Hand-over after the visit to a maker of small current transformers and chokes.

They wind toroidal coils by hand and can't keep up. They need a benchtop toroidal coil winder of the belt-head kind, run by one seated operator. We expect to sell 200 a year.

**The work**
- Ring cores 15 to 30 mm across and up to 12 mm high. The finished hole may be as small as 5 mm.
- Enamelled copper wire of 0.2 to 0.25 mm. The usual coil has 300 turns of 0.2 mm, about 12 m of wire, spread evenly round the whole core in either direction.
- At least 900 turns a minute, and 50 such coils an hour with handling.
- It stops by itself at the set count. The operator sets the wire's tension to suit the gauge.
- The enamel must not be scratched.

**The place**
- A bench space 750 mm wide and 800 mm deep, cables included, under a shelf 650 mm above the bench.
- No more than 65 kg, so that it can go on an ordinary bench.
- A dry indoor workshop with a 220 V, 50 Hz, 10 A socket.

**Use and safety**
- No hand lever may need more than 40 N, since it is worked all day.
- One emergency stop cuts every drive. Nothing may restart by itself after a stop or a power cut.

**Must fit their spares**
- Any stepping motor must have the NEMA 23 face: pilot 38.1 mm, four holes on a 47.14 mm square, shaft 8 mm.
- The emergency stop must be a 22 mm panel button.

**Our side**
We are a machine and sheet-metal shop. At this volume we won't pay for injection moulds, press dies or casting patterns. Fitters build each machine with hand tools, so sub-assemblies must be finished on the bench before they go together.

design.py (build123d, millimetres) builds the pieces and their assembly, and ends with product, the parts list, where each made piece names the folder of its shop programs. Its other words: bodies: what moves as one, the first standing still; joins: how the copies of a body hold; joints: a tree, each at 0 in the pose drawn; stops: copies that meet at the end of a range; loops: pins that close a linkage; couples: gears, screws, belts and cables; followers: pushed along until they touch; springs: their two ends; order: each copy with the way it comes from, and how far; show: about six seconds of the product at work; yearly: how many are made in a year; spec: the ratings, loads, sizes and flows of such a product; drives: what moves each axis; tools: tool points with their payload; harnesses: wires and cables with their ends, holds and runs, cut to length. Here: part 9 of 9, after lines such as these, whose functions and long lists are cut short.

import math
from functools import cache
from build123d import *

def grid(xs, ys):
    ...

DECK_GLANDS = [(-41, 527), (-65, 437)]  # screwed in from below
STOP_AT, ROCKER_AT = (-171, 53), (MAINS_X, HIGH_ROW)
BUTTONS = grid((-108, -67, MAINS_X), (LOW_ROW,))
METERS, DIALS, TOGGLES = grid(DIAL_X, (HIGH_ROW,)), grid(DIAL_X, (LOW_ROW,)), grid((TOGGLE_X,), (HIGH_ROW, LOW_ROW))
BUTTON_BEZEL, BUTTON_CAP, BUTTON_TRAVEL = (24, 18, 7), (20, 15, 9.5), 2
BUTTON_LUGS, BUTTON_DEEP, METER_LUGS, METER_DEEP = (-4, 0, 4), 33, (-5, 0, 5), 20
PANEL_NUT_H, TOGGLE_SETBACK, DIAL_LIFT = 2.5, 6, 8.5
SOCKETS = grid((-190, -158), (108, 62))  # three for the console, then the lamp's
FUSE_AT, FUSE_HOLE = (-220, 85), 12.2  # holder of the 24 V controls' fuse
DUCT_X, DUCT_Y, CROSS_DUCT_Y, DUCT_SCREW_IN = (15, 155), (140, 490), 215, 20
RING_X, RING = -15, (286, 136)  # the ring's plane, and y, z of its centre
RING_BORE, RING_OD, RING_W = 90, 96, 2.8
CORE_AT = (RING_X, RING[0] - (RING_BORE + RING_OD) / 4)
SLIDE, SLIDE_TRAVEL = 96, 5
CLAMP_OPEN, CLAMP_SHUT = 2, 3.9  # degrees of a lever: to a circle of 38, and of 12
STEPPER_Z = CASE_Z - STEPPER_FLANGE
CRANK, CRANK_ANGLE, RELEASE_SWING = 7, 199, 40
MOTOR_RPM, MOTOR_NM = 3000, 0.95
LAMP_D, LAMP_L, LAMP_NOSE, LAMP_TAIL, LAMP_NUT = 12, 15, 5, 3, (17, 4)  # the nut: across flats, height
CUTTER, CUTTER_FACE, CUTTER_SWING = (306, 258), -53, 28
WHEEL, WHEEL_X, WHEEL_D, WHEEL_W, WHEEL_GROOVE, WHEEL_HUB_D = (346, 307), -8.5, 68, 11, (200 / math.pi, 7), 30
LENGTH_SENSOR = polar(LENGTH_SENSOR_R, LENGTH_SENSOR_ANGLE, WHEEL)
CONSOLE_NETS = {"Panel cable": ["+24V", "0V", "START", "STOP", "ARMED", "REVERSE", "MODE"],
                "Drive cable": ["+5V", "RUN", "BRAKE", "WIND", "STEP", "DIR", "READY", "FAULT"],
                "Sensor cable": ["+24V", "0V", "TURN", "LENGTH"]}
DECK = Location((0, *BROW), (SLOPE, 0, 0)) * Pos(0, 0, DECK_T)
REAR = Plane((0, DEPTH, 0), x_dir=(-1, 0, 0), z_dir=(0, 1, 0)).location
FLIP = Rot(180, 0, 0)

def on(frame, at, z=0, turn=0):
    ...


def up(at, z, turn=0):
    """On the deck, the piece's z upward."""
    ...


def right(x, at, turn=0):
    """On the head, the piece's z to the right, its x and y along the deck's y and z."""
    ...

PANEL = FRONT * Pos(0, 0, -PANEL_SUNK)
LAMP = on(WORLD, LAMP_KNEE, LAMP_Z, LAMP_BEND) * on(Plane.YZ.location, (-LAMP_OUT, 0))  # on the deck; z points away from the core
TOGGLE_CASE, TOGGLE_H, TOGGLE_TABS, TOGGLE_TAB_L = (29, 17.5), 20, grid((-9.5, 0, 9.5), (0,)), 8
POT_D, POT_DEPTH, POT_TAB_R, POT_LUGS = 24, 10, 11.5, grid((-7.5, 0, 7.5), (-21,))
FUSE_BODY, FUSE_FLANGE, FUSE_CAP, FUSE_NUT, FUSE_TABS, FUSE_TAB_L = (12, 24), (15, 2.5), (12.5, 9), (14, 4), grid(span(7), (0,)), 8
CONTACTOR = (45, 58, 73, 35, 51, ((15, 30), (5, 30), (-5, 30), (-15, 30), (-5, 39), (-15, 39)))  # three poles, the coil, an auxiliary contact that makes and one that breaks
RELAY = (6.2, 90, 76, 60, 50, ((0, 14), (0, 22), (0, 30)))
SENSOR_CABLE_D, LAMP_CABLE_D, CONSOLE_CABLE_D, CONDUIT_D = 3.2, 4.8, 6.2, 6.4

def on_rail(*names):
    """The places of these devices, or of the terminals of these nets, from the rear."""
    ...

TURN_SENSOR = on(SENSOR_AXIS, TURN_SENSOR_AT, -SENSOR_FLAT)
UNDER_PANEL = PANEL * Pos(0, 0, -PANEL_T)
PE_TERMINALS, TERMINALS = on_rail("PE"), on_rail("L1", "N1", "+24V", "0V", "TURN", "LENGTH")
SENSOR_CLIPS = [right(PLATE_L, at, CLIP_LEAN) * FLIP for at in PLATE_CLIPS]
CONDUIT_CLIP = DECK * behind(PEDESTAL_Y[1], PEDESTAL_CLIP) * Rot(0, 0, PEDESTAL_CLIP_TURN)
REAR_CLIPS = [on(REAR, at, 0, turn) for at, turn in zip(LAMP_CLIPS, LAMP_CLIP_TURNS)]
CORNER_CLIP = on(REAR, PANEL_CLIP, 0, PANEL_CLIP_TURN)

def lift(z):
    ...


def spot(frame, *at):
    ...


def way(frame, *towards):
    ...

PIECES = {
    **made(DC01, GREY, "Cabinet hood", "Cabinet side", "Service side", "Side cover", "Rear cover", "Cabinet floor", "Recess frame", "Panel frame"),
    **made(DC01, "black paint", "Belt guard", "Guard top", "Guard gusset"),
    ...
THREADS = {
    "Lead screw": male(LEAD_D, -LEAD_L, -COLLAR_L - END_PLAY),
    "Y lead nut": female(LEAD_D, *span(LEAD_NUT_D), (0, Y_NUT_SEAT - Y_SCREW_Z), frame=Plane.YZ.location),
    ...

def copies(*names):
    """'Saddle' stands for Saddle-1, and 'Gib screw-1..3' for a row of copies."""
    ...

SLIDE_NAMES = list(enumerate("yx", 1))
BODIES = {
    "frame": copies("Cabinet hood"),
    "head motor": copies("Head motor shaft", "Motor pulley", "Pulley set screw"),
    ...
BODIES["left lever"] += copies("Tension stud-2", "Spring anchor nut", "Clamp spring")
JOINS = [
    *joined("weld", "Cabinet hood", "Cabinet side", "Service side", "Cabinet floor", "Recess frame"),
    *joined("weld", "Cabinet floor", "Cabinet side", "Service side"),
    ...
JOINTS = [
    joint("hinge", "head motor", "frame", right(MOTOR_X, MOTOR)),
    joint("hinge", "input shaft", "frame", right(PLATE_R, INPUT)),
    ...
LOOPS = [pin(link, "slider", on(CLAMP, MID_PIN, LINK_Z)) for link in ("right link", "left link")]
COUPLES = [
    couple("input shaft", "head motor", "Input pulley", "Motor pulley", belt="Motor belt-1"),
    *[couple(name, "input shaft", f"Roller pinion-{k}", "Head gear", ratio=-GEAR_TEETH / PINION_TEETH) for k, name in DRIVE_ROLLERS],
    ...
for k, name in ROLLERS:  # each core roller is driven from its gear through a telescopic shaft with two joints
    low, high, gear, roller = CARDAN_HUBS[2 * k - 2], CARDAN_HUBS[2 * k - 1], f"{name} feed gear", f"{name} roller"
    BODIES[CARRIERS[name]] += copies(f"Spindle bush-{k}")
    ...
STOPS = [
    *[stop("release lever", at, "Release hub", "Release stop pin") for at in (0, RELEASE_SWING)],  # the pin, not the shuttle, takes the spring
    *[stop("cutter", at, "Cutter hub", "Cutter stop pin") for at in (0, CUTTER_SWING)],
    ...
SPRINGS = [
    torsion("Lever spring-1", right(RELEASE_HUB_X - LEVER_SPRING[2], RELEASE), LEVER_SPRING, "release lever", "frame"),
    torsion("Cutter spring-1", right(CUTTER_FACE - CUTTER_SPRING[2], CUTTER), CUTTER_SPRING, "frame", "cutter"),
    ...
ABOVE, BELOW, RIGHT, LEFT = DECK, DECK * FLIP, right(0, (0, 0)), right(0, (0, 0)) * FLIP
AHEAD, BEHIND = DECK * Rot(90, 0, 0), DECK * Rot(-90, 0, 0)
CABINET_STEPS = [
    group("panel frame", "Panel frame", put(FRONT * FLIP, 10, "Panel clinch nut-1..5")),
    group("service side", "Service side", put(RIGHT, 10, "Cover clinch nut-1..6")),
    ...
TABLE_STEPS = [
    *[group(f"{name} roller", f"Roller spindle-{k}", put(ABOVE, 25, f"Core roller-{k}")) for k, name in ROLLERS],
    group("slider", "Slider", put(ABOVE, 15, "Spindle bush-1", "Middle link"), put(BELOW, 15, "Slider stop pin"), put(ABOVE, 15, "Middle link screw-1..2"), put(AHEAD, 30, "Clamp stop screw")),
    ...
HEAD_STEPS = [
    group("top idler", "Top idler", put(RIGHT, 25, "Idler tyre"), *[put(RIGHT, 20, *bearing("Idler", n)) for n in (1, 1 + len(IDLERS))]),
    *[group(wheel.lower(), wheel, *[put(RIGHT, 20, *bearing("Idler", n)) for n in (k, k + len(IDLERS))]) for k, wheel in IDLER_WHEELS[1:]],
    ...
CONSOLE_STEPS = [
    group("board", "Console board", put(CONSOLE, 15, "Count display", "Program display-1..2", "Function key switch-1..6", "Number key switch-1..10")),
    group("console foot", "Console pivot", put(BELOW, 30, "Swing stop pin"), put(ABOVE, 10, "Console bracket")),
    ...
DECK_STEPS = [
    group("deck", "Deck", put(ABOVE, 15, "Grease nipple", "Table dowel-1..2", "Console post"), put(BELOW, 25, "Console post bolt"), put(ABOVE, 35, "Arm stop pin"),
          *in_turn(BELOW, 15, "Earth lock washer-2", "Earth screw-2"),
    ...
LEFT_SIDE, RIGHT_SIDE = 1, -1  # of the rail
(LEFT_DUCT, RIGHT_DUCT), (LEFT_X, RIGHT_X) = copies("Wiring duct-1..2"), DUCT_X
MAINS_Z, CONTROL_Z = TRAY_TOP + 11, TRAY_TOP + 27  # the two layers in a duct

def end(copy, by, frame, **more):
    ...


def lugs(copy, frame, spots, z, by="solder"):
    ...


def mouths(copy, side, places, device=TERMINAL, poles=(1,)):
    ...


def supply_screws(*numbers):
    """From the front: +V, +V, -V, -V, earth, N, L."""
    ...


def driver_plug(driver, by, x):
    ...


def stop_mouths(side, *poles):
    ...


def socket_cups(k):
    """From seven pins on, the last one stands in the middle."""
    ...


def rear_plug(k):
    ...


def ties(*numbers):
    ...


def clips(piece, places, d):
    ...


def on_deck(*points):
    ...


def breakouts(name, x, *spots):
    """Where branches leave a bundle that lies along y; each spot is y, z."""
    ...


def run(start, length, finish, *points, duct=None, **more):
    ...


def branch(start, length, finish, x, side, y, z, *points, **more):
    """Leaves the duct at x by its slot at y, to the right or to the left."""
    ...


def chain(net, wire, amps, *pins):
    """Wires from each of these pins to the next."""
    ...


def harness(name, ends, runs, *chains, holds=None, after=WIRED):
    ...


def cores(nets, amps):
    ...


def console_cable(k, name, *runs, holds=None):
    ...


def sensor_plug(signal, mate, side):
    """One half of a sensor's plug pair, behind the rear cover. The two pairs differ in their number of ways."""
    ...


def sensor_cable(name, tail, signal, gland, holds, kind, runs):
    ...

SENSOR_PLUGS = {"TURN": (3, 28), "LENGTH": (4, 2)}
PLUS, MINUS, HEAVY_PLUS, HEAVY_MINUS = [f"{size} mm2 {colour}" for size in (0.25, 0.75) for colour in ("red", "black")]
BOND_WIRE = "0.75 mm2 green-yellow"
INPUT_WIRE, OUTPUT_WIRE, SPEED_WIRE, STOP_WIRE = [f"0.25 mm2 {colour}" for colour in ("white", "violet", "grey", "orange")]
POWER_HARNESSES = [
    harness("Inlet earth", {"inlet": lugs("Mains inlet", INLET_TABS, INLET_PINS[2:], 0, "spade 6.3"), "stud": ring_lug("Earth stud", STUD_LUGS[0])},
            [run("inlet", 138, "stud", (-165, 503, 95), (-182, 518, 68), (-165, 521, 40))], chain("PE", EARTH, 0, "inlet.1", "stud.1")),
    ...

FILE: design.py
CONTROL_ENDS = {
    "emergency": stop_mouths(1, 1, 2),
    **{name: lugs(f"Push button body-{k}", on(PANEL, BUTTONS[k - 1]), grid(pair, (0,)), -BUTTON_DEEP)  # the stop button breaks its circuit
       for k, (name, pair) in enumerate((("start", BUTTON_LUGS[1:]), ("stop", BUTTON_LUGS[1::-1]), ("reset", BUTTON_LUGS[1:])), 1)},
    **{f"toggle{k}": lugs(f"Toggle switch case-{k}", on(UNDER_PANEL, at, -TOGGLE_SETBACK), TOGGLE_TABS[1:], -TOGGLE_H - TOGGLE_TAB_L) for k, at in enumerate(TOGGLES, 1)},
    **{f"knob{k}": lugs(f"Potentiometer body-{k}", on(UNDER_PANEL, at, 0, 90), POT_LUGS, -3.8) for k, at in enumerate(DIALS, 1)},
    **{f"meter{k}": lugs(f"Speed display-{k}", on(PANEL, at), grid(METER_LUGS, (0,)), -METER_DEEP) for k, at in enumerate(METERS, 1)},
    **{f"socket{k}": socket_cups(k) for k, _ in enumerate(SOCKETS, 1)},
    "supply": supply_screws(1, 2, 3, 4), "fuse": lugs("Fuse holder", on(REAR, FUSE_AT), FUSE_TABS, -FUSE_BODY[1] - FUSE_TAB_L, "spade 6.3"),
    "feeds": mouths("Rail terminal bar-7", LEFT_SIDE, on_rail("+24V", "0V")), "taps": mouths("Rail terminal bar-7", RIGHT_SIDE, on_rail("+24V", "0V")),
    "sensors": mouths("Rail terminal bar-13", RIGHT_SIDE, on_rail("TURN", "LENGTH")),
    "bond": mouths("Earth terminal bar-4", LEFT_SIDE, PE_TERMINALS[3:]),
    **{name: mouths("Contactor", side, on_rail("contactor"), CONTACTOR, (3, 4, 5, 6)) for name, side in (("contactor_in", RIGHT_SIDE), ("contactor_out", LEFT_SIDE))},
    "relay": mouths("Relay", RIGHT_SIDE, on_rail("relay"), RELAY, (1, 2, 3)), "relay_coil": mouths("Relay", LEFT_SIDE, on_rail("relay"), RELAY, (2, 3)),
    "driver": driver_plug("Brushless driver", "3.81 9", -40), "stepper_power": driver_plug("Stepper driver", "5.08 2", 3), "stepper": driver_plug("Stepper driver", "3.81 3", 28),
}

CONTROL_RUNS = [
    run("emergency", 137, "tie1", (STOP_AT[0], 60, 120), (-164, 82, 85)), run("start", 120, "tie2", (-95, 72, 62)), run("stop", 85, "tie2", (-62, 68, 62)),
    run("meter1", 125, "tie3", (-18, 65, 90)), run("knob1", 100, "tie3", (-5, 58, 64)), run("meter2", 125, "tie4", (47, 65, 90)), run("knob2", 100, "tie4", (61, 58, 64)),
    run("tie1", 100, "tie2", cover="spiral"), run("tie2", 52, "tie3", cover="spiral"), run("tie3", 70, "tie4", cover="spiral"), run("tie4", 115, "right1", (140, 95, 55), cover="spiral"),
    run("toggle1", 130, "right1", (130, 85, 100)), run("toggle2", 120, "right1", (128, 85, 76)), run("reset", 105, "right1"),
    run("right1", 98, "right2", duct=RIGHT_DUCT), run("right2", 36, "right3", duct=RIGHT_DUCT), branch("right3", 58, "sensors", RIGHT_X, LEFT_SIDE, 290, CONTROL_Z),
    run("right3", 26, "right4", duct=RIGHT_DUCT), branch("right4", 57, "taps", RIGHT_X, LEFT_SIDE, 315, CONTROL_Z), branch("right4", 61, "relay", RIGHT_X, LEFT_SIDE, 340, 68),
    branch("right4", 88, "contactor_in", RIGHT_X, LEFT_SIDE, 352.5, 75), run("right4", 194, "right5", duct=RIGHT_DUCT),
    run("right5", 88, "socket1", cover="sleeve"), run("right5", 78, "socket2", cover="sleeve"), run("right5", 78, "socket3", cover="sleeve"), run("right5", 64, "socket4", cover="twisted"),
    run("right5", 82, "fuse"),
    run("right2", 174, "left2", *[(x, CROSS_DUCT_Y, CONTROL_Z) for x in (RIGHT_X, LEFT_X)], duct="Cross duct-1"),
    run("left2", 94, "left1", duct=LEFT_DUCT), run("left1", 90, "stepper", (-18, 120, 64), cover="twisted"), run("left1", 135, "stepper_power", (-10, 110, 62), (-60, 112, 58), cover="twisted"),
    branch("left2", 60, "supply", LEFT_X, LEFT_SIDE, 252.5, 66), branch("left2", 68, "bond", LEFT_X, RIGHT_SIDE, 265, CONTROL_Z), run("left2", 64, "left3", duct=LEFT_DUCT),
    branch("left3", 56, "feeds", LEFT_X, RIGHT_SIDE, 315, CONTROL_Z), branch("left3", 61, "relay_coil", LEFT_X, RIGHT_SIDE, 340, CONTROL_Z),
    branch("left3", 88, "contactor_out", LEFT_X, RIGHT_SIDE, 352.5, 75), branch("left3", 210, "driver", LEFT_X, LEFT_SIDE, 327.5, CONTROL_Z, (-40, 335, 50), (-125, 335, 50), (-125, 360, 62)),
]

CONTROL_WIRES = [
    chain("24V", HEAVY_PLUS, 0.4, "supply.1", "fuse.1"), chain("+24V", HEAVY_PLUS, 0.4, "fuse.2", "feeds.1"),
    chain("0V", HEAVY_MINUS, 0.4, "supply.3", "feeds.4"), chain("0V>PE", BOND_WIRE, 0, "supply.4", "bond.1"),
    chain("24V", HEAVY_PLUS, 2, "supply.2", "contactor_in.1"), chain("FEED_24V", HEAVY_PLUS, 2, "contactor_out.1", "stepper_power.1"), chain("0V", HEAVY_MINUS, 2, "supply.4", "stepper_power.2"),
    chain("+24V", PLUS, 0.2, "taps.1", "toggle2.1", "toggle1.1", "meter2.1", "meter1.1", "stop.1", "start.1", "emergency.1"),
    chain("0V", MINUS, 0.05, "taps.4", "knob2.1", "meter2.2", "knob1.1", "meter1.2"),
    chain("STOP_CHAIN", STOP_WIRE, 0.1, "emergency.2", "reset.1", "contactor_in.3"), chain("ARMED", STOP_WIRE, 0.1, "reset.2", "contactor_in.2", "contactor_out.3"),
    chain("0V", MINUS, 0.1, "contactor_out.2", "feeds.5"), chain("BRAKE", OUTPUT_WIRE, 0.01, "contactor_in.4", "driver.6"),
    chain("+24V", PLUS, 0.2, "taps.2", "socket1.1"), chain("0V", MINUS, 0.2, "taps.5", "socket1.2"),
    *[chain(net, INPUT_WIRE, 0.01, f"{switch}.2", f"socket1.{n}") for n, (net, switch) in enumerate(zip(CONSOLE_NETS["Panel cable"][2:], ("start", "stop", "reset", "toggle1", "toggle2")), 3)],
    chain("+10V", SPEED_WIRE, 0.01, "driver.1", "knob2.3", "knob1.3"), chain("SPEED", SPEED_WIRE, 0.01, "relay.2", "driver.2"), chain("0V", MINUS, 0.01, "feeds.6", "contactor_out.4", "driver.3"),
    chain("LOAD_SPEED", SPEED_WIRE, 0.01, "meter1.3", "knob1.2", "relay.1"), chain("WIND_SPEED", SPEED_WIRE, 0.01, "meter2.3", "knob2.2", "relay.3"),
    chain("+5V", PLUS, 0.02, "driver.4", "socket2.1", "stepper.1"), chain("+24V", PLUS, 0.01, "feeds.2", "relay_coil.1"), chain("+24V", PLUS, 0.01, "feeds.3", "driver.7"),
    *[chain(net, OUTPUT_WIRE, 0.01, f"socket2.{n}", pin)
      for n, (net, pin) in enumerate(zip(CONSOLE_NETS["Drive cable"][1:], ("driver.5", "contactor_in.4", "relay_coil.2", "stepper.2", "stepper.3", "driver.8", "driver.9")), 2)],
    chain("+24V", PLUS, 0.03, "sensors.1", "socket3.1", "sensors.4"), chain("0V", MINUS, 0.03, "sensors.2", "socket3.2", "sensors.5"),
    chain("TURN", INPUT_WIRE, 0.01, "sensors.3", "socket3.3"), chain("LENGTH", INPUT_WIRE, 0.01, "sensors.6", "socket3.4"),
    chain("+24V", PLUS, 0.05, "taps.3", "socket4.1"), chain("0V", MINUS, 0.05, "taps.6", "socket4.2"),
]

HARNESSES = [
    *POWER_HARNESSES,
    harness("Controls", CONTROL_ENDS, CONTROL_RUNS, *CONTROL_WIRES,
            holds=ties(1, 2, 3, 4) | breakouts("left", LEFT_X, *grid((140, 234, 298), (CONTROL_Z,))) | breakouts("right", RIGHT_X, *grid((138, 236, 272, 298, 492), (CONTROL_Z,)))),
    harness("Stop link", {"first": stop_mouths(-1, 1), "second": stop_mouths(-1, 2)}, [run("first", 17, "second")], chain("STOP_LINK", STOP_WIRE, 0.1, "first.1", "second.1")),
    harness("Sensor tails",
            {"rail": mouths("Rail terminal bar-13", LEFT_SIDE, on_rail("TURN", "LENGTH")),
             **{f"{signal.lower()}_socket": sensor_plug(signal, f"{signal.capitalize()} sensor.plug", -1) for signal in SENSOR_PLUGS}},
            [run("rail", 95, "tie12", (40, 290, 84), (22, 305, 96)), run("tie12", 131, "tie13", cover="sleeve"),
             run("tie13", 65, "turn_socket", (24, 498, 96)), run("tie13", 65, "length_socket", (6, 498, 96))],
            *[chain(net, wire, 0.03, f"rail.{3 * k + n}", f"{signal.lower()}_socket.{n}")
              for k, signal in enumerate(SENSOR_PLUGS) for n, (net, wire) in enumerate((("+24V", PLUS), ("0V", MINUS), (signal, INPUT_WIRE)), 1)],
            holds=ties(12, 13), after="Tie mount-13"),
    console_cable(1, "Panel cable", run("gland", 320, "clip1", (270, 470, 335), (225, 520, 355), (180, 560, 335), (190, 566, 282)),
                  run("clip1", 245, "plug", (248, 566, 210), (262, 580, 183), (274, 608, 162), (258, 635, 138), (223, 639, 110), (198, 623, 105)),
                  holds=clips("Panel cable clip", [CORNER_CLIP], CONSOLE_CABLE_D)),
    console_cable(2, "Drive cable", run("gland", 845, "plug", (271, 453, 293), (246, 510, 219), (329, 567, 187), (247, 536, 130), (268, 559, 36), (355, 563, 31), (379, 568, 109),
                                        (323, 633, 129), (292, 628, 38), (232, 622, 62), (180, 640, 118))),
    console_cable(3, "Sensor cable", run("gland", 785, "plug", (218, 460, 330), (196, 507, 279), (261, 454, 254), (253, 415, 170), (292, 412, 112), (356, 440, 82), (380, 482, 47),
                                         (396, 554, 47), (394, 632, 68), (340, 675, 62), (269, 684, 47), (204, 662, 54))),
    {"name": "Work lamp",
     "ends": {"lamp": end("Work lamp", "lead", DECK * LAMP * lift(LAMP_L + LAMP_TAIL - LAMP_NOSE)), "plug": rear_plug(4)},
     "holds": clips("Rear cable clip", REAR_CLIPS, LAMP_CABLE_D),
     "runs": [run("lamp", 320, "clip1", *on_deck((118, 377, 141), (108, 402, 116), (94, 440, 83), (84, 500, 45), (78, 553, 16), (78, 566, 2), (90, 564, -22))),
              run("clip1", 165, "clip2", (155, 564, 200), (168, 564, 155), (195, 564, 135)), run("clip2", 325, "plug", (266, 581, 152), (267, 615, 171), (251, 649, 171), (229, 671, 140), (215, 672, 83), (175, 654, 62))],
     "cables": [{"kind": "2x0.5 cable", "d": LAMP_CABLE_D, "from": "lamp", "to": "plug", "cores": cores(("+24V", "0V"), 0.05)}]},
    sensor_cable("Turn sensor", TURN_SENSOR * lift(8), "TURN", 2, clips("Conduit clip", [CONDUIT_CLIP], CONDUIT_D), "3x0.14 cable",
                 [run("sensor", 326, "clip1", *on_deck((38, 288, 99), (52, 306, 70), (78, 325, 44), (98, 346, 28), (99, 372, 20), (78, 396, 20), (40, 413, 30),
                                                     (-14, 418, 38)), cover="conduit 4"),
                  run("clip1", 95, "gland", *on_deck((-66, 420, 41), (-70, 432, 26), (*DECK_GLANDS[1], 0))), run("gland", 170, "plug", (-45, 455, 185), (5, 490, 185))]),
    sensor_cable("Length sensor", right(WHEEL_X - WHEEL_W / 2 - 44, LENGTH_SENSOR) * FLIP, "LENGTH", 1, clips("Head cable clip", SENSOR_CLIPS, SENSOR_CABLE_D), "3x0.14 grey cable",
                 [run("sensor", 150, "clip1", *on_deck((-73, 332, 318), (-88, 347, 291), (-96, 395, 250))), run("clip1", 87, "clip2"), run("clip2", 87, "clip3"),
                  run("clip3", 142, "gland", *on_deck((-90, 488, 32), (-69, 507, 29), (-55, 517, 33), (-43, 525, 20), (*DECK_GLANDS[0], 5))),
                  run("gland", 120, "plug", (-20, 520, 185))]),
]

product = {
    "name": "Toroidal belt head coil winder",
    "yearly": 200,
    "pieces": {name: {**piece, **({"threads": THREADS[name]} if name in THREADS else {})} for name, piece in PIECES.items()},
    "bodies": BODIES,
    "joins": JOINS,
    "joints": JOINTS,
    "stops": STOPS,
    "loops": LOOPS,
    "couples": COUPLES,
    "followers": [{"joint": "spring stud", "between": copies("Knurled nut-1", "Right lever"), "toward": -1},
                  {"joint": "belt stud", "between": copies("Knurled nut-2", "Belt spring post"), "toward": -1}],
    "springs": SPRINGS,
    "drives": [{"joint": "head motor", "by": copies("Head motor case", "Head motor shaft"), "rated": MOTOR_NM, "peak": 2 * MOTOR_NM, "speed": 6 * MOTOR_RPM, "brake": False},
               {"joint": "feed motor", "by": copies("Stepper motor caps", "Stepper motor shaft"), "rated": 0.8, "peak": 1.2, "speed": 6 * 180, "brake": False}],
    "tools": [{"on": "Core roller-1", "at": spot(up(CORE_AT, RING[1])), "payload_kg": 0.1}],
    "harnesses": HARNESSES,
    "order": TABLE_STEPS + HEAD_STEPS + CONSOLE_STEPS + CABINET_STEPS + DECK_STEPS,
    "show": [{"move": {"right lever": -CLAMP_OPEN, "release lever": RELEASE_SWING}, "seconds": 0.6},
             {"move": {"right lever": 0, "release lever": 0}, "seconds": 0.6},
             {"move": {"y screw": 720, "x screw": 720}, "seconds": 0.5}, {"move": {"y screw": 0, "x screw": 0}, "seconds": 0.5},
             {"move": {"start button": BUTTON_TRAVEL}, "seconds": 0.2}, {"move": {"start button": 0}, "seconds": 0.2},
             {"move": {"head motor": -2160, "measuring wheel": 720, "guide pulley": 1440, "first guide roller": -3820, "second guide roller": 3820}, "seconds": 1.5, "steady": True},
             {"move": {"cutter": CUTTER_SWING}, "seconds": 0.3}, {"move": {"cutter": 0}, "seconds": 0.3},
             {"move": {"head motor": -6480, "feed motor": 540}, "seconds": 3, "steady": True}],
    "spec": {"size": [680, 670, 580], "volts": 220, "watts": 450,
             "grams": 55000,
             "mates": [["Stepper plate-1", "NEMA 23 mount", spot(up(CORE_AT, STEPPER_Z)), way(BELOW)], ["Front panel-1", "22 hole", spot(on(PANEL, STOP_AT)), way(PANEL)]],
             "work": [{"drive": f"{axis} screw", "by": "hand", "out": f"table {axis}", "travel": 2 * SLIDE_TRAVEL, "newtons": 50} for _, axis in SLIDE_NAMES]
             + [{"drive": "head motor", "by": "motor", "out": "shuttle", "travel": 120, "newtons": 4 * RING_OD / 2, "rated": 1000 * MOTOR_NM}],
             "loads": [{"on": "Shuttle ring-1", "newtons": 4, "way": way(AHEAD)}]},
}
